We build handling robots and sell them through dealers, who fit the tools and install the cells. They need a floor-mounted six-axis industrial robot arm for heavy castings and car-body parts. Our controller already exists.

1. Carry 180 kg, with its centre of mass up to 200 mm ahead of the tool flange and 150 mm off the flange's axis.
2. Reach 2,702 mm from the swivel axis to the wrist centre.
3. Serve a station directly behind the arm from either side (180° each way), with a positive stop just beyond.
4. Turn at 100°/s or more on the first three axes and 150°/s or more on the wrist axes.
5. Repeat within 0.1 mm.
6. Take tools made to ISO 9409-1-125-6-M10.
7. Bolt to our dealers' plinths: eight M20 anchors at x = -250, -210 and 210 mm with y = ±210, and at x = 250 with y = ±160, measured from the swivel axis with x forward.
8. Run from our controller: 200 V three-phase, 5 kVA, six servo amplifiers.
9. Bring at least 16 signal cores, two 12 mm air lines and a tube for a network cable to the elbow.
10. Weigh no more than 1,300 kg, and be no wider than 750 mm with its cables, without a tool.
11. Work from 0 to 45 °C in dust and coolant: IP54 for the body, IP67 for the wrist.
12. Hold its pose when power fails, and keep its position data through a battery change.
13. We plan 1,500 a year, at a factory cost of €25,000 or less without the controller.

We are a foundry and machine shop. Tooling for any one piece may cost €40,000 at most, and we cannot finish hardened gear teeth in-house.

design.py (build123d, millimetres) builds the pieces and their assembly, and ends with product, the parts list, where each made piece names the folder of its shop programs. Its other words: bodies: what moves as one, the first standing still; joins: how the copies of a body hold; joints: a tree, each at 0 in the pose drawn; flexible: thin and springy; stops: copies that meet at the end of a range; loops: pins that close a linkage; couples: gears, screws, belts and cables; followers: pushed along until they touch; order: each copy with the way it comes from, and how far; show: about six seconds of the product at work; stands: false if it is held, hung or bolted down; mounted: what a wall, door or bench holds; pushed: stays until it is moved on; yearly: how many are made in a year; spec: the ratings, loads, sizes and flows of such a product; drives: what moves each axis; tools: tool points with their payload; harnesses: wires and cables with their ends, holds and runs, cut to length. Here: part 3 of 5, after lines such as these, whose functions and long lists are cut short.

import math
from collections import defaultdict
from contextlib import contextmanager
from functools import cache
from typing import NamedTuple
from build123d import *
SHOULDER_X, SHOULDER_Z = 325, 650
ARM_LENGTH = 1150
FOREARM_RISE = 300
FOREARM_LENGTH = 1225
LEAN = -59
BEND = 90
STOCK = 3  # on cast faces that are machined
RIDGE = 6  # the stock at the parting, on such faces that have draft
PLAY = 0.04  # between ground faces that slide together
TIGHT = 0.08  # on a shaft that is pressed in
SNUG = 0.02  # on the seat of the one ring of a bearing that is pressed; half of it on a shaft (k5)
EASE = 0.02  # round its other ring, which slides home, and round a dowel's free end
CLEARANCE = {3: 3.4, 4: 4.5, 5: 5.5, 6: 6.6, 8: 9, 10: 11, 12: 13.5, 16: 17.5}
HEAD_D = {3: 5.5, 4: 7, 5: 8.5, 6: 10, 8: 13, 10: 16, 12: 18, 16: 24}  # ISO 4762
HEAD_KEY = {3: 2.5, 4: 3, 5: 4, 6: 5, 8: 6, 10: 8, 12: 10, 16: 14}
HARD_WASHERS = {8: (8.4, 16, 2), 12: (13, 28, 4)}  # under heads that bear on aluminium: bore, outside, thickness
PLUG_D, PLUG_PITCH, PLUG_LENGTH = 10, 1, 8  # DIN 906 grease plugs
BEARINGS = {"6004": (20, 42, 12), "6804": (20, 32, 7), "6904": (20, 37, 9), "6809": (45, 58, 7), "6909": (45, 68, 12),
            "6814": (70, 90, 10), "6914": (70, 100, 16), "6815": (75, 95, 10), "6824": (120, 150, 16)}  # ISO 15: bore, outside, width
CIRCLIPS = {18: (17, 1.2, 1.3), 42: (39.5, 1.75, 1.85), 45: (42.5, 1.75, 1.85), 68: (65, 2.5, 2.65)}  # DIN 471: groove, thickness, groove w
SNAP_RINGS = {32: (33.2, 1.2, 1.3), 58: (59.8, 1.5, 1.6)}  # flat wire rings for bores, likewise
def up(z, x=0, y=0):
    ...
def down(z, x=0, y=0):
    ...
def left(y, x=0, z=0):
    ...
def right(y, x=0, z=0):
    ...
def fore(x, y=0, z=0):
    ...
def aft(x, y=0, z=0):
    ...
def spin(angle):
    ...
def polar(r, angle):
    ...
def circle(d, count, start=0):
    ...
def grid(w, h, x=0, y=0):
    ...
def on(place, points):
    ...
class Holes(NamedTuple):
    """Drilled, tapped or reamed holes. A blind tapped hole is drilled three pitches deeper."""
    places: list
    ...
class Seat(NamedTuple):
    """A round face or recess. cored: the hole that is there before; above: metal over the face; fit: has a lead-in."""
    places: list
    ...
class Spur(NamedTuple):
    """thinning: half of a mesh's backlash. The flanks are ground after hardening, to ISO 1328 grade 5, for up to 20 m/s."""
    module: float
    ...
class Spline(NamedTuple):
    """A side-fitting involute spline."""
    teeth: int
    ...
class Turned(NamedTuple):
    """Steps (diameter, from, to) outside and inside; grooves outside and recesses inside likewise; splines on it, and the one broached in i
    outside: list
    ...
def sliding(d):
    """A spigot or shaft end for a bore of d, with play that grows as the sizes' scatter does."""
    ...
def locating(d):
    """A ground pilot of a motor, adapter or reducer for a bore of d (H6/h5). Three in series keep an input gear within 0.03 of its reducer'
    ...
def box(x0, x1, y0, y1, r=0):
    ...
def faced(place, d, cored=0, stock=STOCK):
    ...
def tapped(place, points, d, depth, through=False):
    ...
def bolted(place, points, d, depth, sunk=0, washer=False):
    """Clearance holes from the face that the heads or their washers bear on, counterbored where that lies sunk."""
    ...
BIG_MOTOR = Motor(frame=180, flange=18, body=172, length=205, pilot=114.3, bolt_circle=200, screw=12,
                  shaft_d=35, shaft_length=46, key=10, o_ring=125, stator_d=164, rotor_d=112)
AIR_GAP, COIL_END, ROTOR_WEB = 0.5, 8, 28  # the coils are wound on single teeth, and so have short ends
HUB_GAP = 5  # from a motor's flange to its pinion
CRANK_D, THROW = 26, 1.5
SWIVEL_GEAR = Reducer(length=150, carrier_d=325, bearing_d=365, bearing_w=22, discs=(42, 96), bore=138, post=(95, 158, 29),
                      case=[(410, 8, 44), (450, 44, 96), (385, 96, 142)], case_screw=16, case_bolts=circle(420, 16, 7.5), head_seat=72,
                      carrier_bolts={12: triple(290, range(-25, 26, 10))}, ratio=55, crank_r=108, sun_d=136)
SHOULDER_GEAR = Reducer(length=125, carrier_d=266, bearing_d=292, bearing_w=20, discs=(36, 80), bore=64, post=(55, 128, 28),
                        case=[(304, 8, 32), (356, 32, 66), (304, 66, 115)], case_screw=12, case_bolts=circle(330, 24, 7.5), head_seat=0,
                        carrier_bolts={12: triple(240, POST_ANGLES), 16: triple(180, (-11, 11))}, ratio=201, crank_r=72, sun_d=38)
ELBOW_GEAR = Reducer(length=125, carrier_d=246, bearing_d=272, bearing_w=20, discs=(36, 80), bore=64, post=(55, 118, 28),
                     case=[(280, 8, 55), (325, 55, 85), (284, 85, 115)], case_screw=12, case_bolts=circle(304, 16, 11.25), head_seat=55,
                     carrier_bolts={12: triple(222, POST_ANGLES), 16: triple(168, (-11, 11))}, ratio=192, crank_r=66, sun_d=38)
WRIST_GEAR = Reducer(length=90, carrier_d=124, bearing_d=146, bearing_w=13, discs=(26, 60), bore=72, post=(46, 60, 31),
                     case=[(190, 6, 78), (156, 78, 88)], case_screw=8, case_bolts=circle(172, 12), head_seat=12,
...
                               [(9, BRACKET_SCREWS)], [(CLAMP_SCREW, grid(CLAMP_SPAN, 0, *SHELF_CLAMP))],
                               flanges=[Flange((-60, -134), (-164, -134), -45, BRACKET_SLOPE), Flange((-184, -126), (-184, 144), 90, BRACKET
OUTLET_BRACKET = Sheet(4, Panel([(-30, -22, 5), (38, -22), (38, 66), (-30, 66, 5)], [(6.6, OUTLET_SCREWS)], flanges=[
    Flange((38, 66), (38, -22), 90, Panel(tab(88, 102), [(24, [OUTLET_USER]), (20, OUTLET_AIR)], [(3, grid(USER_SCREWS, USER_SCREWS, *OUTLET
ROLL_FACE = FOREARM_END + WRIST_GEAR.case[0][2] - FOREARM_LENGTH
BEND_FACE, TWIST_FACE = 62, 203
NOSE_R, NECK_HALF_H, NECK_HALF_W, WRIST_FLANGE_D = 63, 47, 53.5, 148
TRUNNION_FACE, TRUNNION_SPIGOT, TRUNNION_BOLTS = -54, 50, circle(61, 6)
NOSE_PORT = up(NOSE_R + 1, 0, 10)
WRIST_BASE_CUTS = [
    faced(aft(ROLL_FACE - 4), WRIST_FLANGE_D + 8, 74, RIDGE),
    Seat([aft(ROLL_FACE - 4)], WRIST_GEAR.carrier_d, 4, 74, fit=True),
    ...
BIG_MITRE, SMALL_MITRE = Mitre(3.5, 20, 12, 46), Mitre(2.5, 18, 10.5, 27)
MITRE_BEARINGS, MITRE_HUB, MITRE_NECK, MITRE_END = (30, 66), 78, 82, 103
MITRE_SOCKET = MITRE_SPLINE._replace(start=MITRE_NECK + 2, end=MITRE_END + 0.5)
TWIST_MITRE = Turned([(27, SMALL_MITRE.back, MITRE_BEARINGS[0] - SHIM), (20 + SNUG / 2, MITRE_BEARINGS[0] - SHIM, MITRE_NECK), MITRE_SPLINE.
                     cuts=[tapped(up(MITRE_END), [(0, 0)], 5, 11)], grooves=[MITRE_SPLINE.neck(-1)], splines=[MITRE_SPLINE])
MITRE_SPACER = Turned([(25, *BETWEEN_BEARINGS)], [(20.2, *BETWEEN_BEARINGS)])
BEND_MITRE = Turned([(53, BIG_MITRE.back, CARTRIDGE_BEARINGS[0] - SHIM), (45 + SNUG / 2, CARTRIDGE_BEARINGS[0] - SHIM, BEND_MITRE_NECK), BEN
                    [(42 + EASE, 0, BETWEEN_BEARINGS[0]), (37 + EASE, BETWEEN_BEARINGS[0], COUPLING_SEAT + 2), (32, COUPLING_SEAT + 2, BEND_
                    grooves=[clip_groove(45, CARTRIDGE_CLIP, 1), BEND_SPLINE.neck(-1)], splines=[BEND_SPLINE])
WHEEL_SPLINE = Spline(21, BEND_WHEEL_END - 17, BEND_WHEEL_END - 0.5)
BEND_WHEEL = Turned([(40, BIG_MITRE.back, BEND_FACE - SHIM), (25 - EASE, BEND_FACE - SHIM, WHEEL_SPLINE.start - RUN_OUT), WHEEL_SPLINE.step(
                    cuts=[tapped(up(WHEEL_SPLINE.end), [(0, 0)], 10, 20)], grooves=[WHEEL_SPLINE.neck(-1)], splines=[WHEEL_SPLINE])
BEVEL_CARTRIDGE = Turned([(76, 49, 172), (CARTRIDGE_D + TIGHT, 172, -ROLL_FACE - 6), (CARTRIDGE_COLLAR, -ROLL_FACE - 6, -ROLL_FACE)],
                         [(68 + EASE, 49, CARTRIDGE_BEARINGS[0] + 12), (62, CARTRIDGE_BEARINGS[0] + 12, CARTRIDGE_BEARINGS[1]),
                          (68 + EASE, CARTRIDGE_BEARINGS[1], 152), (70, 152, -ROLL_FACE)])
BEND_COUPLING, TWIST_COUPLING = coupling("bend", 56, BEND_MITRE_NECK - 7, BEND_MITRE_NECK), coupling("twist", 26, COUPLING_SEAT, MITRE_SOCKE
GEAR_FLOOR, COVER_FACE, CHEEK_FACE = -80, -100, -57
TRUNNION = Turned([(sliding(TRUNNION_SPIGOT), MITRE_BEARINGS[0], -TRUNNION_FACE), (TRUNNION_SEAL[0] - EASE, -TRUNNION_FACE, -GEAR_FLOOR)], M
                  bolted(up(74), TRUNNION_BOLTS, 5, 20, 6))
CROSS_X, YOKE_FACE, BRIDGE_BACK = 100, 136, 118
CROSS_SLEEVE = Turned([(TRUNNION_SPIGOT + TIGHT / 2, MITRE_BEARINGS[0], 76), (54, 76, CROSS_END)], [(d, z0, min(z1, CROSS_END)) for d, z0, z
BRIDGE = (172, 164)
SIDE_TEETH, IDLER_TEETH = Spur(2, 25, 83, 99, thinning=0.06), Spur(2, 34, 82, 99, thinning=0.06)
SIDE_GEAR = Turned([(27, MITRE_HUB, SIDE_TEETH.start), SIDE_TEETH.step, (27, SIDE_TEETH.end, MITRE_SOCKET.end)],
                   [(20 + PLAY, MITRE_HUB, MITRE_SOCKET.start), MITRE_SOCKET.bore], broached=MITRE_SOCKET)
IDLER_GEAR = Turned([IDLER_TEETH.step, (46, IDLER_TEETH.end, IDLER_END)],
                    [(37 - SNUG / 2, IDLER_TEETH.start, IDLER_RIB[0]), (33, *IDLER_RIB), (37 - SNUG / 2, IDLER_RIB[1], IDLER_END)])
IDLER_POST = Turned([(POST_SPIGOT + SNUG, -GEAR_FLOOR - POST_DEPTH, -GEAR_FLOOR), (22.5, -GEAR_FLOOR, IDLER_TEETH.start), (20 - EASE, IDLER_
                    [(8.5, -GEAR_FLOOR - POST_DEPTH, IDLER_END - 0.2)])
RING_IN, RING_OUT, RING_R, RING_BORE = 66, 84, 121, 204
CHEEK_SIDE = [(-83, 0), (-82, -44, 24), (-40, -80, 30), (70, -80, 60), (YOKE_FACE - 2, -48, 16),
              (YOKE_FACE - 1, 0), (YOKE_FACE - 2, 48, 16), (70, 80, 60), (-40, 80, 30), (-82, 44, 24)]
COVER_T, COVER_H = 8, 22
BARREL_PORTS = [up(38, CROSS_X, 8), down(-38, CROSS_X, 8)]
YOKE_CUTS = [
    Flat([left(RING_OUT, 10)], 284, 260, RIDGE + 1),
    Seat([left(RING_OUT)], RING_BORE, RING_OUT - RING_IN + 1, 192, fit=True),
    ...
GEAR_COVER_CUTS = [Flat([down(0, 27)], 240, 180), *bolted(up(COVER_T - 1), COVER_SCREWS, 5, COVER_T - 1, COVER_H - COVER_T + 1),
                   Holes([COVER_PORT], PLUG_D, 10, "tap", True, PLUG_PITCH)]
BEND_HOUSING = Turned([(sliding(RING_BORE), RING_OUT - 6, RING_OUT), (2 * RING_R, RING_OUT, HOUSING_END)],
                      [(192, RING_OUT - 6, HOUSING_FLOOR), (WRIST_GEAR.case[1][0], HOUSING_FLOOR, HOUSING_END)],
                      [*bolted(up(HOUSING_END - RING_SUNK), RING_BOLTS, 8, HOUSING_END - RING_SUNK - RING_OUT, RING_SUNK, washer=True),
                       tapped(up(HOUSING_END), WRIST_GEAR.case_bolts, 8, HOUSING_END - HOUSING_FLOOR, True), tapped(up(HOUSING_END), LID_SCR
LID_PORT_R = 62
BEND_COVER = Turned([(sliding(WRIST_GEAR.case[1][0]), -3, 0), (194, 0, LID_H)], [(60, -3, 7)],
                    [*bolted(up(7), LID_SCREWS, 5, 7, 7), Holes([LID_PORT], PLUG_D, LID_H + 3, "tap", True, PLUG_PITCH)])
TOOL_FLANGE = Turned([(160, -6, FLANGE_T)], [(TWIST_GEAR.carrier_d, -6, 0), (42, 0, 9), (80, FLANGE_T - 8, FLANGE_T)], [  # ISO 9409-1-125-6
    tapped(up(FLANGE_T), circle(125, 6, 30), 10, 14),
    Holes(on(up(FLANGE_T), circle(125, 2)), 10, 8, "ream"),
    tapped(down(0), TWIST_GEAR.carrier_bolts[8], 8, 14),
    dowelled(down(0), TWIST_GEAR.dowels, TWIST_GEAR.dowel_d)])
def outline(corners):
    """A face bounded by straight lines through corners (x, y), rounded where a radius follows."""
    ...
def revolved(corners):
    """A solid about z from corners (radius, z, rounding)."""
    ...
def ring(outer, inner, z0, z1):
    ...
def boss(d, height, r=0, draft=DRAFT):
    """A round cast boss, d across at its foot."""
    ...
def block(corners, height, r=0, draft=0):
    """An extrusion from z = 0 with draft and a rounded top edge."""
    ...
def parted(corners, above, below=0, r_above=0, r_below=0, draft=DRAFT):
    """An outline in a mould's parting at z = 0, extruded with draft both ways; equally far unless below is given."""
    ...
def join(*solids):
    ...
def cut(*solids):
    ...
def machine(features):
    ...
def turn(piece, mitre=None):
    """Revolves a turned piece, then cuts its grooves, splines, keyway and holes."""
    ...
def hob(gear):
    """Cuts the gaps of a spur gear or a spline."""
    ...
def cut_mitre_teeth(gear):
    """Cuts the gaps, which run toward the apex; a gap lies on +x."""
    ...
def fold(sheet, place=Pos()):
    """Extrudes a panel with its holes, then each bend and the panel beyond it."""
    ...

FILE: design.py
@cache
def wrist_base_body():
    r, rear, near, far = WRIST_FLANGE_D / 2, ROLL_FACE - 4 - RIDGE, TRUNNION_FACE - RIDGE, BEND_FACE + 3 + RIDGE
    flank = [(NECK_HALF_W - 1.5, -NECK_HALF_H, 30), (NECK_HALF_W, 0, 0), (NECK_HALF_W - 1.5, NECK_HALF_H, 30)]
    with BuildPart() as body:
        add(fore(0) * revolved([(0, rear - 1), (r, rear - 1), (r, -190, 8), (44, -160), (0, -160)]))
        add(fore(-190) * block([*flank, *((-y, -z, blend) for y, z, blend in flank)], 180))
        add(left(0) * revolved([(0, near - 1), (NOSE_R, near - 1, 14), (NOSE_R, 49, 3), (70, 52, 2), (70, far + 1), (0, far + 1)]))
        # draft on the three faces
        add(parted(box(rear, 90, -90, 90), 90), mode=Mode.INTERSECT)
        cut(up(-80) * block(box(-80, 80, -80, 80), 160) - parted(box(-90, 90, near, far), 90))
        add(NOSE_PORT * up(-8) * boss(22, 8))
    return body.part


@cache
def wrist_base_room():
    """One core with three prints."""
    with BuildPart() as room:
        add(fore(0) * revolved([(0, -280), (39.5, -274), (39.5, -10, 4), (0, -4)]))
        add(left(0) * revolved([(0, -98), (21, -95), (21, -29), (41, -26, 4), (41, 106), (0, 112)]))
    return room.part


def make_wrist_base():
    with BuildPart() as wrist:
        add(wrist_base_body())
        cut(wrist_base_room())
        machine(WRIST_BASE_CUTS)
    return wrist.part


@cache
def yoke_body():
    """Ring, cheek and bridge are plates that stand on the parting at z = 0, and thin with their draft away from it."""
    half_w, half_h = BRIDGE[0] / 2, BRIDGE[1] / 2
    with BuildPart() as hoop:
        with BuildSketch(Plane(left(RING_IN - 1))):
            Circle(RING_R)
            Polygon((50, -110), (YOKE_FACE - 4, -half_h + 6), (YOKE_FACE - 4, half_h - 6), (50, 110), align=None)
        extrude(amount=RING_OUT - RING_IN + RIDGE + 2)
        add(fore(BRIDGE_BACK - 1) * block([(1 - half_w, -half_h, 8), (100, -half_h), (100, half_h), (1 - half_w, half_h, 8), (-1 - half_w, 0)], 30))
        add(parted([(-130, RING_IN), (BRIDGE_BACK, RING_IN, 4), (BRIDGE_BACK, -100), (YOKE_FACE + RIDGE, -100), (YOKE_FACE + RIDGE, RING_OUT + RIDGE),
                    (-130, RING_OUT + RIDGE)], 130), mode=Mode.INTERSECT)
    with BuildPart() as cheek:
        add(left(COVER_FACE - RIDGE - 1) * block(CHEEK_SIDE, CHEEK_FACE - COVER_FACE + RIDGE + 2, 9))
        add(parted(box(-100, 150, COVER_FACE - RIDGE, CHEEK_FACE), 90), mode=Mode.INTERSECT)
    with BuildPart() as body:
        join(hoop.part, cheek.part)
        add(parted(box(BRIDGE_BACK - 16, BRIDGE_BACK + 6, -84, -67, 3), 64))  # round the ends of two of the reducer's screws
        # barrel round the cross shaft and its mitre pair
        add(left(0, CROSS_X) * revolved([(0, -70), (32, -70), (32, 38, 14), (0, 42)]))
        add(aft(BRIDGE_BACK + 6) * revolved([(0, 0), (35, 0), (35, 29, 8), (0, 33)]))
        join(*(port * up(-11) * boss(20, 11) for port in BARREL_PORTS))
    return body.part


@cache
def yoke_room():
    """Two cores with their prints: a disc in the ring, and the gear room with the barrel's inside."""
    rough_room = [(-48, -46, 38), (60, -46, 54), (122, -22, 14), (123, 0), (122, 22, 14), (70, 61, 24), (-48, 61, 44), (-49.5, 0)]
    with BuildPart() as room:
        add(left(RING_IN - 10) * ring(RING_BORE - 8, 0, 0, 90) & parted(box(-110, 110, RING_IN - 6, RING_IN + 70), 110))
        add(right(GEAR_FLOOR) * block(rough_room, 70) & parted(box(-60, 130, GEAR_FLOOR - 66, GEAR_FLOOR - STOCK), 70))
        add(left(0) * revolved([(0, -90), (41.5, -90), (41.5, -36), (0, -30)]))
        add(left(0, CROSS_X) * revolved([(0, -90), (21, -90), (21, -29), (26.5, -27), (26.5, 28, 6), (0, 31)]))
        add(fore(CROSS_X) * revolved([(0, 0), (26, 0), (26, 72), (0, 76)]))
    return room.part


def make_wrist_yoke():
    with BuildPart() as yoke:
        add(yoke_body())
        cut(yoke_room())
        machine(YOKE_CUTS)
    return yoke.part


@cache
def gear_cover_body():
    with BuildPart() as body:
        add(up(-STOCK) * block(CHEEK_SIDE, COVER_T + STOCK, 2, 2))
        crown = [(-74, -34, 30), (-34, -72, 36), (68, -74, 60), (130, -38, 22), (130, 38, 22), (68, 74, 60), (-34, 72, 36), (-74, 34, 30)]
        add(up(COVER_T - 1) * block(crown, COVER_H - COVER_T + 1, 6, 30))
    return body.part


def gear_cover_room():
    return up(-STOCK - 1) * block([(-50, -52, 40), (62, -54, 50), (122, -22, 18), (122, 22, 18), (68, 62, 34), (-50, 52, 40)], 19, 4, 20)


def make_gear_cover():
    with BuildPart() as cover:
        add(gear_cover_body())
        cut(gear_cover_room())
        machine(GEAR_COVER_CUTS)
    return cover.part


# ================================================================ Milled pieces and the board

def make_stop_lever():
    with BuildPart() as lever:
        extrude(outline(LEVER_CORNERS), LEVER_H)
        machine(LEVER_CUTS)
    return lever.part


def make_battery_board():
    with BuildPart() as board:
        with BuildSketch():
            Rectangle(*BOARD_SIZE[:2])
            with Locations(*grid(*BOARD_SCREWS)):
                Circle(1.6, mode=Mode.SUBTRACT)
        extrude(amount=BOARD_SIZE[2])
    return board.part


# ================================================================ Turned pieces and gears

def make_lever_bush():
    with BuildPart() as bush:
        turn(LEVER_BUSH)
    return bush.part


def make_stop_dog():
    with BuildPart() as dog:
        turn(STOP_DOG)
    return dog.part


def make_cable_tube():
    with BuildPart() as tube:
        turn(CABLE_TUBE)
    return tube.part


def make_motor_adapter():
    with BuildPart() as adapter:
        turn(MOTOR_ADAPTER)
    return adapter.part


def make_balancer_pin():
    with BuildPart() as pin:
        turn(BALANCER_PIN)
    return pin.part

def make_stop_pin():
    with BuildPart() as pin:
        turn(STOP_PIN)
    return pin.part


def make_pin_cap():
    with BuildPart() as cap:
        turn(PIN_CAP)
    return cap.part


def make_rail_spacer():
    with BuildPart() as spacer:
        turn(RAIL_SPACER)
    return spacer.part


def make_bevel_cartridge():
    with BuildPart() as cartridge:
        turn(BEVEL_CARTRIDGE)
    return cartridge.part


def make_bend_coupling():
    with BuildPart() as coupling:
        turn(BEND_COUPLING)
    return coupling.part


def make_twist_coupling():
    with BuildPart() as coupling:
        turn(TWIST_COUPLING)
    return coupling.part


def make_mitre_spacer():
    with BuildPart() as spacer:
        turn(MITRE_SPACER)
    return spacer.part


def make_trunnion():
    with BuildPart() as trunnion:
        turn(TRUNNION)
    return trunnion.part


def make_cross_sleeve():
    with BuildPart() as sleeve:
        turn(CROSS_SLEEVE)
    return sleeve.part


def make_idler_post():
    with BuildPart() as post:
        turn(IDLER_POST)
    return post.part


def make_bend_housing():
    with BuildPart() as housing:
        turn(BEND_HOUSING)
    return housing.part


def make_bend_cover():
    with BuildPart() as cover:
        turn(BEND_COVER)
    return cover.part


def make_tool_flange():
    with BuildPart() as flange:
        turn(TOOL_FLANGE)
    return flange.part


def make_swivel_pinion():
    with BuildPart() as pinion:
        turn(SWIVEL_PINION)
        hob(SWIVEL_PINION_TEETH)
    return pinion.part


def make_centre_gear():
    with BuildPart() as gear:
        turn(CENTRE_GEAR)
        hob(CENTRE_TEETH)
    return gear.part


def make_side_gear():
    with BuildPart() as gear:
        turn(SIDE_GEAR)
        hob(SIDE_TEETH)
    return gear.part


def make_idler_gear():
    with BuildPart() as gear:
        turn(IDLER_GEAR)
        hob(IDLER_TEETH)
    return gear.part


def make_roll_pinion():
    with BuildPart() as pinion:
        turn(PINIONS["roll"])
        hob(PINION_TEETH["roll"])
    return pinion.part


def make_roll_gear():
    with BuildPart() as gear:
        turn(WHEELS["roll"])
        hob(WHEEL_TEETH["roll"])
    return gear.part


def make_roll_shaft():
    with BuildPart() as shaft:
        turn(SHAFTS["roll"])
    return shaft.part


def make_bend_pinion():
    with BuildPart() as pinion:
        turn(PINIONS["bend"])
        hob(PINION_TEETH["bend"])
    return pinion.part


def make_bend_gear():
    with BuildPart() as gear:
        turn(WHEELS["bend"])
        hob(WHEEL_TEETH["bend"])
    return gear.part


def make_bend_shaft():
    with BuildPart() as shaft:
        turn(SHAFTS["bend"])
    return shaft.part


def make_twist_pinion():
    with BuildPart() as pinion:
        turn(PINIONS["twist"])
        hob(PINION_TEETH["twist"])
    return pinion.part


def make_twist_gear():
    with BuildPart() as gear:
        turn(WHEELS["twist"])
        hob(WHEEL_TEETH["twist"])
    return gear.part


def make_twist_shaft():
    with BuildPart() as shaft:
        turn(SHAFTS["twist"])
    return shaft.part


def make_twist_mitre():
    with BuildPart() as gear:
        turn(TWIST_MITRE, SMALL_MITRE)
        cut_mitre_teeth(SMALL_MITRE)
    return gear.part


def make_bend_mitre():
    with BuildPart() as gear:
        turn(BEND_MITRE, BIG_MITRE)
        cut_mitre_teeth(BIG_MITRE)
    return gear.part


def make_bend_wheel():
    with BuildPart() as gear:
        turn(BEND_WHEEL, BIG_MITRE)
        cut_mitre_teeth(BIG_MITRE)
    return gear.part


# ================================================================ Sheet pieces

def make_connector_plate():
    with BuildPart() as sheet:
        fold(CONNECTOR_PLATE)
    return sheet.part


def make_battery_cover():
    with BuildPart() as sheet:
        fold(BATTERY_COVER)
    return sheet.part


def make_front_cover():
    with BuildPart() as sheet:
        fold(FRONT_COVER)
    return sheet.part


def make_sump_cover():
    with BuildPart() as sheet:
        fold(SUMP_COVER)
        machine(SUMP_COVER_CUTS)
    return sheet.part


def make_floor_plate():
    with BuildPart() as sheet:
        fold(FLOOR_PLATE)
    return sheet.part


def make_glide_liner():
    with BuildPart() as sheet:
        fold(GLIDE_LINER)
    return sheet.part


def make_pad_cover():
    with BuildPart() as sheet:
        fold(PAD_COVER)
    return sheet.part


def make_side_guard():
    with BuildPart() as sheet:
        fold(SIDE_GUARD)
    return sheet.part


def make_cable_strap():
    with BuildPart() as sheet:
        fold(CABLE_STRAP)
    return sheet.part


def make_rear_shelf():
    with BuildPart() as sheet:
        fold(REAR_SHELF)
    return sheet.part


def make_cable_screen():
    with BuildPart() as sheet:
        fold(CABLE_SCREEN)
    return sheet.part


def make_cable_rail():
    with BuildPart() as sheet:
        fold(CABLE_RAIL)
    return sheet.part


def make_forearm_plate():
    with BuildPart() as sheet:
        fold(FOREARM_PLATE)
    return sheet.part


def make_motor_box():
    with BuildPart() as sheet:
        fold(MOTOR_BOX)
    return sheet.part


def make_elbow_bracket():
    with BuildPart() as sheet:
        fold(ELBOW_BRACKET)
    return sheet.part


def make_outlet_bracket():
    with BuildPart() as sheet:
        fold(OUTLET_BRACKET)
    return sheet.part


# ================================================================ Bought parts

def make_screw(d, length):
    with BuildPart() as screw:
        r = HEAD_D[d] / 2
        add(revolved([(0, -length), (d / 2 - 0.5, -length), (d / 2, 0.5 - length), (d / 2, 0), (r, 0), (r, 0.9 * d), (r - 0.1 * d, d), (0, d)]))
        with BuildSketch(Plane.XY.offset(d)):
            RegularPolygon(HEAD_KEY[d] / 2, 6, major_radius=False)
        extrude(amount=-0.55 * d, mode=Mode.SUBTRACT)
    return screw.part


def make_washer(bore, outside, t):
    with BuildPart() as washer:
        add(ring(outside, bore, 0, t))
    return washer.part


def make_dowel(d):
    with BuildPart() as dowel:
        turn(Turned([(d + SNUG / 2, -DOWEL_LENGTH[d] / 2, DOWEL_LENGTH[d] / 2)]))
    return dowel.part


def make_diamond_pin(d):
    """A round shank to press in, and a head that is relieved along x, so that it bears on its two lands only."""
    half, land = DOWEL_LENGTH[d] / 2, DIAMOND_LAND / 2
    with BuildPart() as pin:
        turn(Turned([(d + SNUG / 2, -half, 0), (d - EASE, 0, half)]))
        relief = block([(land, -d / 2), (d, -d / 2), (d, d / 2), (land, d / 2), (DIAMOND_WIDTH * d / 2, 0)], half)
        cut(relief, spin(180) * relief)
    return pin.part


def make_circlip(d):
    root, t, _ = CIRCLIPS[d]
    with BuildPart() as clip:
        with BuildSketch():
            Circle(0.54 * d + 1)
            Circle(root / 2, mode=Mode.SUBTRACT)
            with Locations((d / 2, 0)):
                Rectangle(d / 2, d / 8, mode=Mode.SUBTRACT)
        extrude(amount=t)
    return clip.part


def make_snap_ring(d):
    groove, t, _ = SNAP_RINGS[d]
    with BuildPart() as clip:
        add(ring(groove, d - 3, 0, t))
        cut(block(box(0, d, -d / 10, d / 10), t))
    return clip.part


def make_bearing_ring(size, outer):
    """One ring of a sealed ball bearing; the row of balls is drawn as a bead on the outer ring"""
    bore, outside, w = BEARINGS[size]
    gap = bore / 2 + 0.16 * (outside - bore) + 0.03 * outer
    back = outside / 2 if outer else bore / 2
    seals = [(back - 0.14 * (outside - bore), z) for z in (w - 0.4, w)], [(back - 0.14 * (outside - bore), z) for z in (0, 0.4)]
    race = [(gap, 0.4 * outer), (gap, 0.3 * w), (gap - 0.05 * (outside - bore), w / 2), (gap, 0.7 * w), (gap, w - 0.4 * outer)]
    return revolved(race + seals[0] * outer + [(back, w), (back, 0)] + seals[1] * outer)


def make_shaft_seal(d, outside, w):
    """DIN 3760 A; the open side is at +z."""
    r, h = d / 2, (outside - d) / 2
    section = [(0.93, 0), (1, 0.1), (1, 0.9), (0.93, 1), (0.72, 1), (0.72, 0.28), (0.3, 0.28), (0.36, 0.9), (0.2, 0.95), (0, 0.72), (0.2, 0.28), (0.22, 0)]
    return revolved([(r + a * h, b * w) for a, b in section])


def make_o_ring(bore):
    with BuildPart() as seal:
        Torus(bore / 2 + 1.5, 1.5)
    return seal.part


def make_grease_plug():
    with BuildPart() as plug:
        add(ring(PLUG_D, 0, -PLUG_LENGTH, 0))
        with BuildSketch():
            RegularPolygon(2.5, 6, major_radius=False)
        extrude(amount=-4, mode=Mode.SUBTRACT)
    return plug.part


GREASE_NIPPLE_D = 10  # thread, major diameter
GREASE_NIPPLE_DEEP = 5.5  # length of the thread
GREASE_NIPPLE_AF = 11  # hexagon, across flats
GREASE_NIPPLE_BODY = 3  # height of the hexagon
GREASE_NIPPLE_ANGLE = 0  # the head's lean from the thread's axis
GREASE_NIPPLE_Z = 3  # height at which the head's axis leaves the thread's
GREASE_NIPPLE_OUT = 0  # along the head's axis to its foot
GREASE_NIPPLE_HEAD = 6.5  # diameter of the head's bead, which the coupler grips


def make_grease_nipple_nipple():
    lean = math.radians(GREASE_NIPPLE_ANGLE)
    along = (math.sin(lean), 0, math.cos(lean))
    with BuildPart() as nipple:
        Cylinder(GREASE_NIPPLE_D / 2, GREASE_NIPPLE_DEEP, align=(Align.CENTER, Align.CENTER, Align.MAX))
        chamfer(nipple.edges().group_by(Axis.Z)[0], 0.6)
        with BuildSketch():
            RegularPolygon(GREASE_NIPPLE_AF / 2, 6, major_radius=False, rotation=30)  # a flat faces +x
        extrude(amount=GREASE_NIPPLE_BODY)
        with BuildSketch(Plane(origin=(0, 0, GREASE_NIPPLE_Z), x_dir=(along[2], 0, -along[0]), z_dir=(0, -1, 0))):  # half the head
            f = GREASE_NIPPLE_OUT
            Polygon((0, 0), (3, 0), (3, f), (2.45, f + 1.4), (2.45, f + 2.8), (GREASE_NIPPLE_HEAD / 2, f + 3.8), (GREASE_NIPPLE_HEAD / 2, f + 4.9), (1.6, f + 7.5), (0, f + 7.5), align=None)
        revolve(axis=Axis((0, 0, GREASE_NIPPLE_Z), along))
        with Locations(Plane(origin=(0, 0, GREASE_NIPPLE_Z), x_dir=(along[2], 0, -along[0]), z_dir=along).offset(GREASE_NIPPLE_OUT + 7.5)):
            Cylinder(1, 1, mode=Mode.SUBTRACT)
            with Locations((0, 0, -0.9)):
                Sphere(0.9)  # the ball that closes it
        with Locations((0, 0, -GREASE_NIPPLE_DEEP)):
            Cylinder(1.25, GREASE_NIPPLE_DEEP + GREASE_NIPPLE_Z, align=(Align.CENTER, Align.CENTER, Align.MIN), mode=Mode.SUBTRACT)
    return nipple.part


def make_stop_buffer():
    with BuildPart() as buffer:
        join(boss(BUFFER_D, BUFFER_H, 3), ring(BUFFER_STUD, 0, -BUFFER_THREAD, 0))
    return buffer.part


def make_core_plug():
    r = (CORE_PLUG_D + TIGHT) / 2  # DIN 443; drawn as driven in, it is 0.3 larger before
    return revolved([(0, -11), (r, -11, 2), (r, -2), (r - 1.5, -2), (r - 1.5, -9.5), (0, -9.5)])


def motor_sockets(motor):
    """The mouths of the power and encoder sockets; z is the way the plugs come out."""
    if motor is BIG_MOTOR:
        return fore(motor.frame / 2 + 22, 0, motor.body - 36), fore(66, 0, motor.body + 16)
    return up(130, motor.frame / 2 + 17, 19), up(130, motor.frame / 2 + 17, -21)


def motor_inside(motor):
    """Diameter of the brake's room, and from-to of the stator with its coils' ends and of the brake."""
    return 0.78 * motor.frame // 2 * 2, (10, motor.body - 54), (motor.body - 52, motor.body - 20)


def motor_hub(motor):
    """Outside of the front bearing's hub, which the stator and the rotor's rim reach over."""
    return 2 * motor.shaft_d + 10


def make_motor_frame(motor):
    half, (room, (z0, z1), _) = motor.frame / 2, motor_inside(motor)
    with BuildPart() as frame:
        with BuildSketch():
            Rectangle(motor.frame, motor.frame)
            Circle(motor.bolt_circle / 2 + 1.3 * motor.screw, mode=Mode.INTERSECT)
            with Locations(*motor.bolts):
                Circle(CLEARANCE[motor.screw] / 2, mode=Mode.SUBTRACT)
        extrude(amount=motor.flange)
        # ribbed body, fluted at the corners for the screws, with a groove round it where the brake housing begins
        with BuildSketch(mode=Mode.PRIVATE) as plain:
            RectangleRounded(motor.frame, motor.frame, 0.3 * motor.frame)
            with Locations(*circle(motor.bolt_circle + 14, 4, 45)):
                Circle(HEAD_D[motor.screw] / 2 + 9, mode=Mode.SUBTRACT)
        extrude(up(motor.flange) * plain.sketch, motor.body - motor.flange)
        cut(*(spin(a) * up(motor.flange + 6) * block(box(half - 4, half + 1, y - 2.5, y + 2.5), motor.body - motor.flange - 22)
              for a in (90, 180, 270) for y in range(-30, 31, 12)),
            ring(2 * motor.frame, motor.frame - 3, motor.body - 58, motor.body - 56.5))
        add(ring(locating(motor.pilot), 0, -4, 0))
        power, encoder = motor_sockets(motor)
        if motor is BIG_MOTOR:
            join(power * up(-28) * block(box(-28, 28, -25, 28, 5), 18, 2), power * ring(40, 0, -12, 0))
        else:
            join(up(88) * block(box(half - 4, half + 32, -36, 36, 5), 32, 2), power * ring(26, 0, -12, 0), encoder * ring(19, 0, -12, 0))
            cut(*(spot * ring(6, 0, -12, 0) for spot in on(fore(half, 0, MOTOR_FACE - BOX_AT.position.X), grid(44, 0))))
        cut(ring(room, 0, 20, motor.body - 18), ring(motor.shaft_d + 0.2, 0, -5, motor.body + 1), ring(2 * motor.shaft_d + 2, 0, 6, motor.body - 4),
            ring(motor.o_ring + 7.2, motor.o_ring - 1, -1, 2.3))
        cut(ring(motor.stator_d, motor_hub(motor), z0 - 2, z1 + 2))
    return frame.part


def make_motor_stator(motor):
    _, (z0, z1), _ = motor_inside(motor)
    r, bore, front, rear = motor.stator_d / 2, motor.rotor_d / 2 + AIR_GAP, z0 + COIL_END, z1 - COIL_END
    return revolved([(bore + 2, z0, 3), (r - 4, z0, 3), (r - 4, front), (r, front), (r, rear), (r - 4, rear), (r - 4, z1, 3), (bore + 2, z1, 3),
                     (bore + 2, rear), (bore, rear), (bore, front), (bore + 2, front)])


def make_motor_rotor(motor):
    _, (z0, z1), _ = motor_inside(motor)
    with BuildPart() as rotor:
        join(ring(motor.shaft_d, 0, -motor.shaft_length, motor.body + 6), ring(motor.rotor_d, 0, (z0 + z1 - ROTOR_WEB) / 2, (z0 + z1 + ROTOR_WEB) / 2),
             ring(motor.rotor_d, motor_hub(motor) + 4, z0 + COIL_END, z1 - COIL_END))  # shaft, web, and the rim with the magnets
        add(up(6 - motor.shaft_length) * block(box(0, motor.shaft_d / 2 + 3, -motor.key / 2, motor.key / 2), motor.shaft_length - 14))
        cut(ring(8, 0, -motor.shaft_length, 25 - motor.shaft_length))
    return rotor.part


def make_motor_brake(motor):
    room, _, (z0, z1) = motor_inside(motor)
    with BuildPart() as brake:
        add(ring(room, motor.shaft_d + 1, z0 + 12, z1))  # magnet and springs
        add(ring(0.85 * room, motor.shaft_d + 1, z0, z0 + 12))  # armature and lining
    return brake.part


def make_motor_encoder(motor):
    with BuildPart() as encoder:
        add(up(motor.body) * boss(0.62 * motor.frame, motor.length - motor.body, 6, 14))
        cut(up(motor.body) * boss(0.45 * motor.frame, 16))
        if motor is BIG_MOTOR:
            add(motor_sockets(motor)[1] * ring(21, 0, -22, 0))
    return encoder.part


def posts(gear, grow=0):
    """The section of a carrier's posts, or with grow of the windows that they pass."""
    inner, outer, half = gear.post
    with BuildSketch() as section:
        for a in range(0, 360, 360 // gear.posts):
            Polygon(polar(-grow / math.sin(math.radians(half)), a), polar(2 * outer, a - half - grow / 2), polar(2 * outer, a + half + grow / 2), align=None)
        Circle(outer + grow, mode=Mode.INTERSECT)
        Circle(inner - grow, mode=Mode.SUBTRACT)
    return section.sketch


def crank_spots(gear):
    return circle(2 * gear.crank_r, 3, 60) if gear.crank_r else []


def crank_gear_d(gear):
    return 2 * gear.crank_r - gear.sun_d - 1


def make_reducer_case(gear):
    z0, z1 = gear.discs
    with BuildPart() as case:
        bore = [(gear.carrier_d + 1, gear.case[0][1], z0 - gear.bearing_w), (gear.bearing_d, z0 - gear.bearing_w, z0), (gear.bearing_d - 6, z0, z1),
                (gear.bearing_d, z1, gear.case[-1][2])]
        pilot = locating if gear is ELBOW_GEAR else sliding  # there it centres the motor
        turn(Turned([*gear.case[:-1], (pilot(gear.case[-1][0]), *gear.case[-1][1:])], bore))
        if gear is TWIST_GEAR:
            add(up(gear.head_seat) * block(box(-BRIDGE[0] / 2, BRIDGE[0] / 2, -BRIDGE[1] / 2, BRIDGE[1] / 2, 8), 12) - ring(150, 0, 0, 80))
        if gear is SHOULDER_GEAR:  # a guard over the crank gears; the arm's grease passes its windows
            r, end = gear.bearing_d / 2, gear.length + 1
            add(revolved([(0, end), (r - 4, end, 2), (r - 4, 106), (r + 1, 106), (r + 1, 114), (r - 2, 114), (r - 2, end + 2, 4), (0, end + 2)]))
            cut(*(Pos(*p) * ring(80, 0, end, end + 2) for p in circle(180, 6)))
        hole = CLEARANCE[gear.case_screw] if gear.head_seat else gear.case_screw
        cut(*(Pos(*p) * ring(hole, 0, gear.head_seat, gear.case[-1][1]) for p in gear.case_bolts))
        if gear in (SWIVEL_GEAR, WRIST_GEAR):  # scallops for the screws' heads
            r = HEAD_D[gear.case_screw] / 2 + 2
            scallop = block([(-r, -r, r - 0.1), (30, -r - 6), (30, r + 6), (-r, r, r - 0.1)], gear.head_seat)
            cut(*(Pos(x, y) * spin(math.degrees(math.atan2(y, x))) * scallop for x, y in gear.case_bolts))
    return case.part


def make_reducer_carrier(gear):
    z0, z1 = gear.discs
    with BuildPart() as carrier:
        pilot = locating if gear is SHOULDER_GEAR else sliding  # there it centres the motor
        turn(Turned([(pilot(gear.carrier_d), 0, z0)], [(gear.bore, 0, z0)]))
        add(ring(gear.carrier_d - PLAY, gear.bore, z1, gear.length))
        extrude(up(z0) * posts(gear), z1 - z0)
        for p in crank_spots(gear):
            cut(Pos(*p) * ring(CRANK_D, 0, 10, gear.length), Pos(*p) * ring(crank_gear_d(gear) + 2, 0, gear.length - CRANK_GEAR_W - 1, gear.length))
        for p in gear.dowels:
            cut(Pos(*p) * ring(gear.dowel_d + EASE, 0, 0, DOWEL_LENGTH[gear.dowel_d] / 2 + 2))
        for d, points in gear.carrier_bolts.items():
            if gear in (SHOULDER_GEAR, ELBOW_GEAR):
                cut(*(Pos(*p) * ring(d, 0, 0, CARRIER_THREAD + 3) for p in points))
            else:
                machine(bolted(up(gear.length), points, d, gear.length))
            if not gear.crank_r:
                cut(ring(gear.carrier_d, 2 * math.hypot(*points[0]) - HEAD_D[d] - 2, gear.length - CARRIER_SUNK, gear.length))
    return carrier.part


def make_reducer_bearing(gear):
    r0, r1, w = gear.carrier_d / 2, gear.bearing_d / 2, gear.bearing_w
    a, b = r0 + 0.3 * (r1 - r0), r0 + 0.7 * (r1 - r0)
    return revolved([(r0, 0), (a, 0), (a, 2), (b, 2), (b, 0), (r1, 0), (r1, w), (b, w), (b, w - 2), (a, w - 2), (a, w), (r0, w)])


def disc_width(gear):
    return (gear.discs[1] - gear.discs[0]) / 2 - 1


def make_reducer_disc(gear):
    """A cycloid disc; its lobes and the case's pins are left out"""
    with BuildPart() as disc:
        with BuildSketch():
            Circle(gear.bearing_d / 2 - 3.2 - THROW)
            Circle(gear.bore / 2 + THROW, mode=Mode.SUBTRACT)
            add(posts(gear, THROW), mode=Mode.SUBTRACT)
            for p in crank_spots(gear):
                with Locations(p):
                    Circle(CRANK_D / 2 + 4, mode=Mode.SUBTRACT)
        extrude(amount=disc_width(gear))
    return disc.part


def make_reducer_crank(gear):
    z0, z1 = gear.discs
    with BuildPart() as crank:
        join(ring(CRANK_D, 0, 10, gear.length), ring(crank_gear_d(gear), 0, gear.length - CRANK_GEAR_W, gear.length))
        join(Pos(THROW, 0) * ring(CRANK_D + 8, 0, z0, z0 + disc_width(gear)), Pos(-THROW, 0) * ring(CRANK_D + 8, 0, z1 - disc_width(gear), z1))
    return crank.part


SUN_TOP = SWIVEL_FACE - CENTRE_GEAR_Z
SHOULDER_INPUT_END = CHEEK_OUT + ADAPTER_T - SHOULDER_FACE + SHOULDER_GEAR.length
ELBOW_INPUT_END = CASING_OUT + ADAPTER_T - ELBOW_FACE - ELBOW_GEAR.length + CRANK_GEAR_W


def make_swivel_sun():
    with BuildPart() as sun:
        top, end = SUN_TOP - 3.5, SWIVEL_GEAR.length
        turn(Turned([(sliding(124), top, SUN_TOP), (172, SUN_TOP, -1), (SWIVEL_GEAR.bore - 0.1, -1, 30), (126, 30, end - CRANK_GEAR_W),
                     (SWIVEL_GEAR.sun_d, end - CRANK_GEAR_W, end)], [(108, top, end)], [tapped(down(SUN_TOP), CENTRE_BOLTS, 8, 13, True)]))
    return sun.part


def make_input_gear(end):
    with BuildPart() as gear:
        start = end - CRANK_GEAR_W
        blank = motor_pinion(BIG_MOTOR, 60, Spur(2, 17, start, end))
        turn(blank._replace(outside=[(60, HUB_GAP, 51), (36, 51, start), blank.outside[1]]))
    return gear.part


def eccentric_steps(gear, start, end, shift=0):
    """The journals of an input shaft, and the collar between the two discs that keeps it in."""
    middle = shift + sum(gear.discs) / 2
    return [(gear.bore - 0.1, start, middle - 0.95), (gear.bore + 10, middle - 0.95, middle + 0.95), (gear.bore - 0.1, middle + 0.95, end)]


def make_roll_eccentric():
    with BuildPart() as shaft:
        socket = Spline(SPLINE_TEETH["roll"], 95, FOREARM_LENGTH + ROLL_FACE - SHAFTS["roll"].splines[1].start)
        turn(Turned([*eccentric_steps(WRIST_GEAR, 2, 91), (84, 91, socket.end)], [(52, 2, socket.start), socket.bore], broached=socket))
    return shaft.part


def make_bend_eccentric():
    end = WRIST_GEAR.length
    with BuildPart() as shaft:
        socket = Spline(WHEEL_SPLINE.teeth, WHEEL_SPLINE.start - BEND_FACE, end)
        turn(Turned(eccentric_steps(WRIST_GEAR, 0, end + 6), [(25, 0, socket.start), socket.bore, (44, end, end + 6)], broached=socket))
    return shaft.part


def make_bend_support():
    """The plate with the input shaft's outer bearing, and windows that let the grease through."""
    r, bore, z = sliding(WRIST_GEAR.case[1][0]) / 2, WRIST_GEAR.bore / 2, WRIST_GEAR.case[1][2]
    with BuildPart() as plate:
        add(revolved([(r - 6, z), (r, z), (r, z + 9), (bore, z + 9), (bore, z + 3), (bore + 6, z + 3), (bore + 6, z + 7), (r - 6, z + 7)]))
        machine([Holes(on(up(z + 9), circle(2 * LID_PORT_R, 4)), 16, 3)])
    return plate.part

def make_twist_eccentric():
    with BuildPart() as shaft:
        turn(Turned(eccentric_steps(TWIST_GEAR, MITRE_BEARINGS[0], MITRE_SOCKET.end, TWIST_FACE - CROSS_X - sum(TWIST_GEAR.discs)),
                    [(20 + PLAY, MITRE_BEARINGS[0], MITRE_SOCKET.start), MITRE_SOCKET.bore], broached=MITRE_SOCKET))
    return shaft.part


def balancer_eye():
    """An eye about z with the neck that leaves it along +x."""
    with BuildPart() as eye:
        add(revolved(box(NEEDLE[1] / 2 - SNUG, EYE_D / 2, -EYE_W / 2, EYE_W / 2)))
        fillet(eye.edges().filter_by(GeomType.CIRCLE).sort_by(SortBy.RADIUS)[-2:], 5)
        add(ring(NEEDLE[1] + 2, NEEDLE[0] + 3, -NEEDLE_SHOULDER, NEEDLE_SHOULDER))
        add(fore(50) * block(box(-50, 50, -32, 32, 8), 64))
        machine([Seat([up(EYE_W / 2), down(-EYE_W / 2)], THRUST_WASHER[1] + 0.2, THRUST_SUNK), faced(NIPPLE_AT, 16),
                 Holes([NIPPLE_AT], PLUG_D, PLUG_LENGTH), Holes([NIPPLE_AT], 4, EYE_D / 2)])
    return eye.part


def make_balancer_cylinder():
    with BuildPart() as cylinder:
        add(balancer_eye())
        add(fore(90) * block(box(-60, 60, -48, 48, 10), 46, 4))  # valve block
        add(fore(0) * ring(BARREL_D, 0, 130, BARREL_END))
        cut(fore(0) * ring(75, 0, 150, BARREL_END - GLAND), fore(0) * ring(ROD_D + 0.1, 0, 150, BARREL_END))
    return cylinder.part


def make_balancer_rod():
    with BuildPart() as rod:
        add(balancer_eye())
        r = SHROUD_D / 2
        add(fore(0) * revolved([(0, 110), (r, 110, 6), (r, SHROUD_END), (r - 3, SHROUD_END), (r - 3, SHROUD_FLOOR), (ROD_D / 2, SHROUD_FLOOR),
                                (ROD_D / 2, PISTON_AT), (37.45, PISTON_AT), (37.45, PISTON_AT + 30), (0, PISTON_AT + 30)]))
    return rod.part


def make_cable_clamp(bore):
    """A rubber-lined saddle; the bundle runs along y."""
    with BuildPart() as clamp:
        with BuildSketch():
            RectangleRounded(CLAMP_SPAN + 18, CLAMP_WIDTH, 4)
            with Locations(*grid(CLAMP_SPAN, 0)):
                Circle(CLEARANCE[CLAMP_SCREW] / 2, mode=Mode.SUBTRACT)
        extrude(amount=CLAMP_FOOT)
        with BuildSketch(Plane.XZ):
            r = bore / 2 + 4
            add(outline([(-r, 0), (r, 0), (r, CLAMP_HEIGHT + r, r - 0.5), (-r, CLAMP_HEIGHT + r, r - 0.5)]))
            with Locations((0, CLAMP_HEIGHT)):
                Circle(bore / 2, mode=Mode.SUBTRACT)
        extrude(amount=CLAMP_WIDTH / 2, both=True)
    return clamp.part


def make_tube_grommet():
    """A slippery lip for the cable tube's mouth."""
    r = sliding(TUBE_BORE) / 2
    return revolved([(r - 2, -14), (r, -14), (r, 0), (r + 4, 0), (r + 4, 3, 1), (r - 2, 3, 4)])


def make_main_socket():
    with BuildPart() as socket:
        with BuildSketch():
            RectangleRounded(43, SOCKET_SCREWS[1] + 11, 5)
            with Locations(*grid(*SOCKET_SCREWS)):
                Circle(2.25, mode=Mode.SUBTRACT)
        extrude(amount=4)
        add(block(box(-20, 20, -SOCKET_HALF - 3, SOCKET_HALF + 3, 4), 29))
        add(up(-22) * block(box(-17, 17, 1 - SOCKET_HALF, SOCKET_HALF - 1, 3), 22))  # contact insert
        cut(up(14) * block(box(-17, 17, 1 - SOCKET_HALF, SOCKET_HALF - 1, 2), 16))
        join(*(up(8, x) * block(box(-2, 2, -30, 30, 1), 34, 0.5) for x in (-21.5, 21.5)))  # locking lever
    return socket.part


def make_user_socket():
    with BuildPart() as socket:
        with BuildSketch():
            RectangleRounded(34, 34, 3)
            with Locations(*grid(USER_SCREWS, USER_SCREWS)):
                Circle(1.7, mode=Mode.SUBTRACT)
        extrude(amount=3)
        add(revolved([(0, -12), (11.8, -12), (11.8, 3), (13, 3), (13, 10), (15, 10), (15, 24, 2), (0, 24)]))
    return socket.part


def hexagon(across, z0, z1, bore):
    with BuildPart() as nut:
        with BuildSketch(Plane.XY.offset(z0)):
            RegularPolygon(across / 2, 6, major_radius=False)
            Circle(bore / 2, mode=Mode.SUBTRACT)
        extrude(amount=z1 - z0)
    return nut.part


def make_bulkhead_union():
    with BuildPart() as union:
        join(hexagon(24, 0, 14, AIR_PORT_D), ring(20, 6.5, -22, 1))
    return union.part


def make_battery_pack():
    with BuildPart() as pack:
        with BuildSketch():
            RectangleRounded(PACK_SCREWS + 10, 14, 3)
            with Locations(*grid(PACK_SCREWS, 0)):
                Circle(1.7, mode=Mode.SUBTRACT)
        extrude(amount=3)
        add(block(box(-28, 28, -17, 17, 4), 19, 3))
    return pack.part


# ================================================================ Assembly, in the order of building

# Screws are class 12.9 and go in with thread locker, which also seals those that reach a grease room. Flange faces and pilots of
# grease rooms get liquid gasket; core plugs, bonded bearing rings and the splines that stay shut get retaining compound; none is drawn
# Lip seals and clinch standoffs are listed as pressed and drawn at their fitted size
# Cable clamps, the earth lug's nut and the connector plate are listed where first fitted; they are closed over the harness

PLACES, BODIES, JOINS, OPEN_STEPS = defaultdict(list), defaultdict(list), [], [[]]
SPINDLES, COUPLES = [], []
FLIP = Rot(180, 0, 0)
WASHER_T = 2.5

FLOOR = spin(90)
ARM = FLOOR * Pos(SHOULDER_X, 0, SHOULDER_Z) * Rot(0, LEAN, 0)
ELBOW = ARM * up(ARM_LENGTH) * Rot(0, -LEAN, 0)
FOREARM = ELBOW * up(FOREARM_RISE)
WRIST = FOREARM * Pos(FOREARM_LENGTH, 0)
HAND = WRIST * Rot(0, BEND, 0)


def point(place, x=0, y=0, z=0):
    return (place * Pos(x, y, z)).position


def way(place, x=0, y=0, z=1):
    return (point(place, x, y, z) - place.position).normalized()


def note(piece, body, *places):
    """Enters copies of a piece on a body, and gives their names."""
    names = [f"{piece}-{len(PLACES[piece]) + k + 1}" for k in range(len(places))]
    PLACES[piece] += places
    BODIES[body] += names
    return names


def step(names, direction, travel):
    OPEN_STEPS[-1].append({"put": names, "from": direction, "travel": travel} if OPEN_STEPS[-1] else {"put": names})


def fit(piece, body, place, side=1, travel=60, pressed=None, direction=None):
    """Fits one copy, which comes in along its own z from that side."""
    [name] = note(piece, body, place)
    step([name], direction or way(place, z=side), travel)
    if pressed:
        JOINS.append([name, pressed, "press"])
    return name


def screws(d, length, body, place, points=((0, 0),), reach=2):
    step(note(f"Screw M{d}x{length}", body, *on(place, points)), way(place), length + reach)


def screws_on_washers(d, length, body, place, points, slid=False):
    """slid: the washers go in from the flange's rim."""
    for x, y in points:
        fit(f"Hard washer {d}", body, place * Pos(x, y), travel=40, direction=way(place, x, y, 0) if slid else None)
    screws(d, length, body, place * up(HARD_WASHERS[d][2]), points)


def dowels(d, body, place, points, pressed):
    for spot in on(place, points):
        fit(f"Dowel {d}", body, spot, travel=30, pressed=pressed)


def diamond_pin(gear, body, place, pressed):
    """Clocks a reducer's carrier; the head's relieved sides face toward the pilot's axis and away from it."""
    [(x, y)] = gear.dowels
    fit(f"Diamond pin {gear.dowel_d}", body, place * Pos(x, y) * spin(math.degrees(math.atan2(y, x))), travel=30, pressed=pressed)


def plugs(body, frame, ports):
    for port in ports:
        fit("Grease plug", body, frame * port, travel=12)


@contextmanager
def aside(name, direction, travel):
    """Builds a group on the bench, then fits it."""
    OPEN_STEPS.append([])
    yield
    steps = OPEN_STEPS.pop()
    step([f"@{name}"], direction, travel)
    OPEN_STEPS[-1].insert(-1, {"group": name, "steps": steps})


def bearing(size, place, side, housing, shaft, travel=60, on_shaft=None, in_bore=None, bonded=None):
    """housing and shaft: the bodies of its rings. The press pushes on the one that is tight, on_shaft or in_bore; the other slides, and may be bonded."""
    outer, inner = note(f"Bearing {size} outer ring", housing, place) + note(f"Bearing {size} inner ring", shaft, place)
    JOINS.extend([name, seat, how] for name, seat, how in ((inner, on_shaft, "press"), (outer, in_bore, "press"), (outer, bonded, "glue")) if seat)
    step([outer, inner], way(place, z=side), travel)


def spindle(body, carrier, place):
    SPINDLES.append({"name": body, "type": "hinge", "on": carrier, "moves": body, "at": place.position, "axis": way(place)})


def meshed(place, teeth, mate, mate_teeth):
    """Turns a gear's place until its teeth fall into the mate's gaps. Also gives its turns for one of the mate."""
    crossed = abs(way(place).dot(way(mate))) < 0.5
    contact = place.position + way(place) + way(mate) if crossed else (place.position + mate.position) / 2
    angles, runs = [], []
    for frame in (place, mate):
        local = point(frame.inverse(), *contact)
        angles.append(math.degrees(math.atan2(local.Y, local.X)))
        runs.append(way(frame, -local.Y, local.X, 0))
    sense = round(runs[0].dot(runs[1]))
    return place * spin(angles[0] - (sense * angles[1] * mate_teeth + 180) / teeth), sense * mate_teeth / teeth


def geared(follower, driver, ratio, between, unit=False):
    COUPLES.append({"follows": follower, "drive": driver, "ratio": ratio, "between": between, **({"unit": True} if unit else {})})


def reducer(name, gear, place, case_body, carrier_body, side, travel=160, shaft=()):
    z0, z1 = gear.discs
    step([*note(f"{name} reducer case", case_body, place), *note(f"{name} reducer carrier", carrier_body, place),
          *note(f"{name} reducer bearing", case_body, place * up(z0 - gear.bearing_w), place * up(z1)),
          *note(f"{name} reducer disc", carrier_body, place * up(z0, THROW), place * up(z1 - disc_width(gear), -THROW)),
          *(note(f"{name} reducer crank", carrier_body, *on(place, crank_spots(gear))) if gear.crank_r else []), *shaft], way(place, z=side), travel)


def servo(axis, motor, body, seat, pinion, pinion_place, pinion_end, screw):
    """A motor with its pinion on its seat. Gives the names of its stator and its rotor."""
    size, rotor_body = "Large" if motor is BIG_MOTOR else "Small", f"{axis} rotor"
    with aside(f"{axis} motor", way(seat), pinion_end + 10):
        pair = note(f"{size} motor stator", body, seat) + note(f"{size} motor rotor", rotor_body, pinion_place * FLIP)
        step([*note(f"{size} motor frame", body, seat), *pair, *note(f"{size} motor brake", body, seat), *note(f"{size} motor encoder", body, seat),
              *note(f"{size} motor bearing", body, seat * up(6), seat * up(motor.body - 18))], way(seat), 0)
        fit(f"{size} motor O-ring", body, seat * up(1.15), -1)
        fit(pinion, rotor_body, pinion_place)
        screws(8, screw, rotor_body, pinion_place * up(pinion_end - 9))
    screws(motor.screw, 35 if motor is BIG_MOTOR else 25, body, seat * up(motor.flange), motor.bolts)
    spindle(rotor_body, body, pinion_place)
    return pair


def adapter(axis, body, place):
    with aside(f"{axis} adapter", way(place), 110):
        plate = fit("Motor adapter", body, place)
        fit("Input seal", body, place * up(11) * FLIP, -1, pressed=plate)
    screws(10, 25, body, place * up(9), ADAPTER_BOLTS)
    return place * up(ADAPTER_T)


def sheet_on(piece, sheet, body, place, points, d=6, length=12, travel=40):
    fit(piece, body, place, travel=travel)
    screws(d, length, body, place * up(sheet.thickness), points)


def clamp(body, place, piece="Trunk clamp"):
    """Fits a cable clamp, and gives it as a hold of the harness."""
    name = fit(piece, body, place, travel=20)
    screws(CLAMP_SCREW, 8, body, place * up(CLAMP_FOOT), grid(CLAMP_SPAN, 0))
    return {"by": name, "at": point(place, z=CLAMP_HEIGHT), "along": way(place, 0, 1, 0)}


def outlets(body, face, thickness, user, unions):
    fit("User socket", body, face * Pos(*user))
    screws(3, 6, body, face * Pos(*user, 3), grid(USER_SCREWS, USER_SCREWS))
    for spot in on(face, unions):
        fit("Bulkhead union", body, spot)
        fit("Lock nut", body, spot * down(-thickness), travel=22)


def end_screw(body, place):
    fit("End washer", body, place, travel=20)
    screws(5, 12, body, place * up(WASHER_T))


# Swivel: base, reducer and head are joined on a stand, where the carrier's screws are reached from below
SWIVEL = FLOOR * SWIVEL_AT
CENTRE = SWIVEL * down(SUN_TOP)
LEVER = FLOOR * up(LEVER_Z, LEVER_X)
with aside("swivel", way(FLOOR), 0):
    fit("Base", "base", FLOOR)
    fit("Stop lever", "stop lever", LEVER)
    fit("Lever bush", "base", LEVER)
    screws(12, 50, "base", LEVER * up(23))
    reducer("Swivel", SWIVEL_GEAR, SWIVEL, "base", "head", -1, shaft=note("Swivel reducer sun", "centre gear", SWIVEL))
    screws(16, 50, "base", SWIVEL * down(SWIVEL_GEAR.head_seat), [(x, -y) for x, y in SWIVEL_GEAR.case_bolts], 100)
    fit("Centre gear", "centre gear", CENTRE)
    screws(8, 25, "centre gear", CENTRE * up(13), CENTRE_BOLTS)
    bearing("6824", FLOOR * up(CENTRE_BEARING_Z), 1, "head", "centre gear", on_shaft="Centre gear-1")
    with aside("head", way(FLOOR), 130):
        fit("Turning head", "head", FLOOR)
        fit("Stop dog", "head", FLOOR * DOG_AT)
        screws(8, 25, "head", FLOOR * DOG_TOP)
        screws(8, 12, "head", FLOOR * GAUGE_AT)
    screws(12, 170, "head", SWIVEL * up(SWIVEL_GEAR.length), SWIVEL_GEAR.carrier_bolts[12], 170)
    with aside("cable tube", way(FLOOR), 700):
        fit("Cable tube", "head", FLOOR * up(DECK_Z))
        for tube_end in (up(DECK_Z + 6), down(TUBE_FOOT)):
            JOINS.append([fit("Tube grommet", "head", FLOOR * tube_end), "Cable tube-1", "glue"])
    screws(6, 16, "head", FLOOR * up(DECK_Z + 6), TUBE_BOLTS, 400)
    with aside("sump cover", way(FLOOR, z=-1), 160):  # the lower grommet leads the seal's lip onto the tube
        sump_cover = FLOOR * up(SUMP_FLOOR[0] + SUMP_SPIGOT - SUMP_COVER.thickness)
        fit("Sump cover", "base", sump_cover)
        fit("Tube seal", "base", sump_cover * up(SUMP_COVER.thickness - TUBE_SEAL_W), pressed="Sump cover-1")
    screws(6, 20, "base", sump_cover * FLIP, SUMP_SCREWS, 140)
    with aside("floor plate", way(FLOOR, z=-1), 90):
        floor_plate = FLOOR * up(FLOOR_PLATE_Z - FLOOR_PLATE.thickness)
        fit("Floor plate", "base", floor_plate)
        sheet_on("Glide liner", GLIDE_LINER, "base", FLOOR * up(FLOOR_PLATE_Z), LINER_SCREWS, CLAMP_SCREW, 8)
        FLOOR_HOLD = clamp("base", FLOOR * up(FLOOR_PLATE_Z, FLOOR_CLAMP_X) * spin(-90), "Cable clamp")
    screws(6, 12, "base", floor_plate * FLIP, FLOOR_SCREWS)
fit("Cable screen", "head", FLOOR * SCREEN_AT, travel=400)
screws(6, 12, "head", FLOOR * SCREEN_AT * up(CABLE_SCREEN.thickness), SCREEN_SCREWS, 400)
plugs("head", FLOOR, HEAD_PORTS)
HEAD_HOLD = clamp("head", FLOOR * HEAD_CLAMP_AT, "Cable clamp")
SWIVEL_SEAT = FLOOR * up(PEDESTAL_Z, *SWIVEL_MOTOR_XY) * spin(-90)
pinion_at, turns = meshed(SWIVEL_SEAT * FLIP, SWIVEL_PINION_TEETH.teeth, CENTRE, CENTRE_TEETH.teeth)
MOTORS = {"swivel": servo("swivel", BIG_MOTOR, "head", SWIVEL_SEAT, "Swivel pinion", pinion_at, SWIVEL_PINION_TEETH.end, 100)}
spindle("centre gear", "head", CENTRE)
geared("centre gear", "swivel", SWIVEL_GEAR.ratio, ["Swivel reducer sun-1", "Swivel reducer crank-1"], True)
geared("swivel rotor", "centre gear", turns, ["Swivel pinion-1", "Centre gear-1"])

# Shoulder
reducer("Shoulder", SHOULDER_GEAR, FLOOR * SHOULDER_AT, "lower arm", "head", 1)
PLACES["Shoulder reducer case"] = [ARM * right(SHOULDER_FACE)]
cheek_face = FLOOR * left(CHEEK_OUT, SHOULDER_X, SHOULDER_Z)
for size, spots in SHOULDER_GEAR.carrier_bolts.items():
    screws(size, 35, "head", cheek_face * up(-size - 1), spots)
SHOULDER_SEAT = adapter("shoulder", "head", cheek_face) * spin(90)
MOTORS["shoulder"] = servo("shoulder", BIG_MOTOR, "head", SHOULDER_SEAT, "Shoulder reducer input gear", SHOULDER_SEAT * FLIP, SHOULDER_INPUT_END, 140)
geared("shoulder rotor", "shoulder", SHOULDER_GEAR.ratio, ["Shoulder reducer input gear-1", "Shoulder reducer case-1"], True)
with aside("lower arm", way(ARM, 0, -1, 0), 220):
    fit("Lower arm", "lower arm", ARM)
    for z in CORE_HOLES:
        fit("Core plug", "lower arm", ARM * left(CORE_PLUG_Y, 0, z), pressed="Lower arm-1")
    for seat in BUFFER_SEATS:
        fit("Stop buffer", "lower arm", ARM * seat, travel=20)
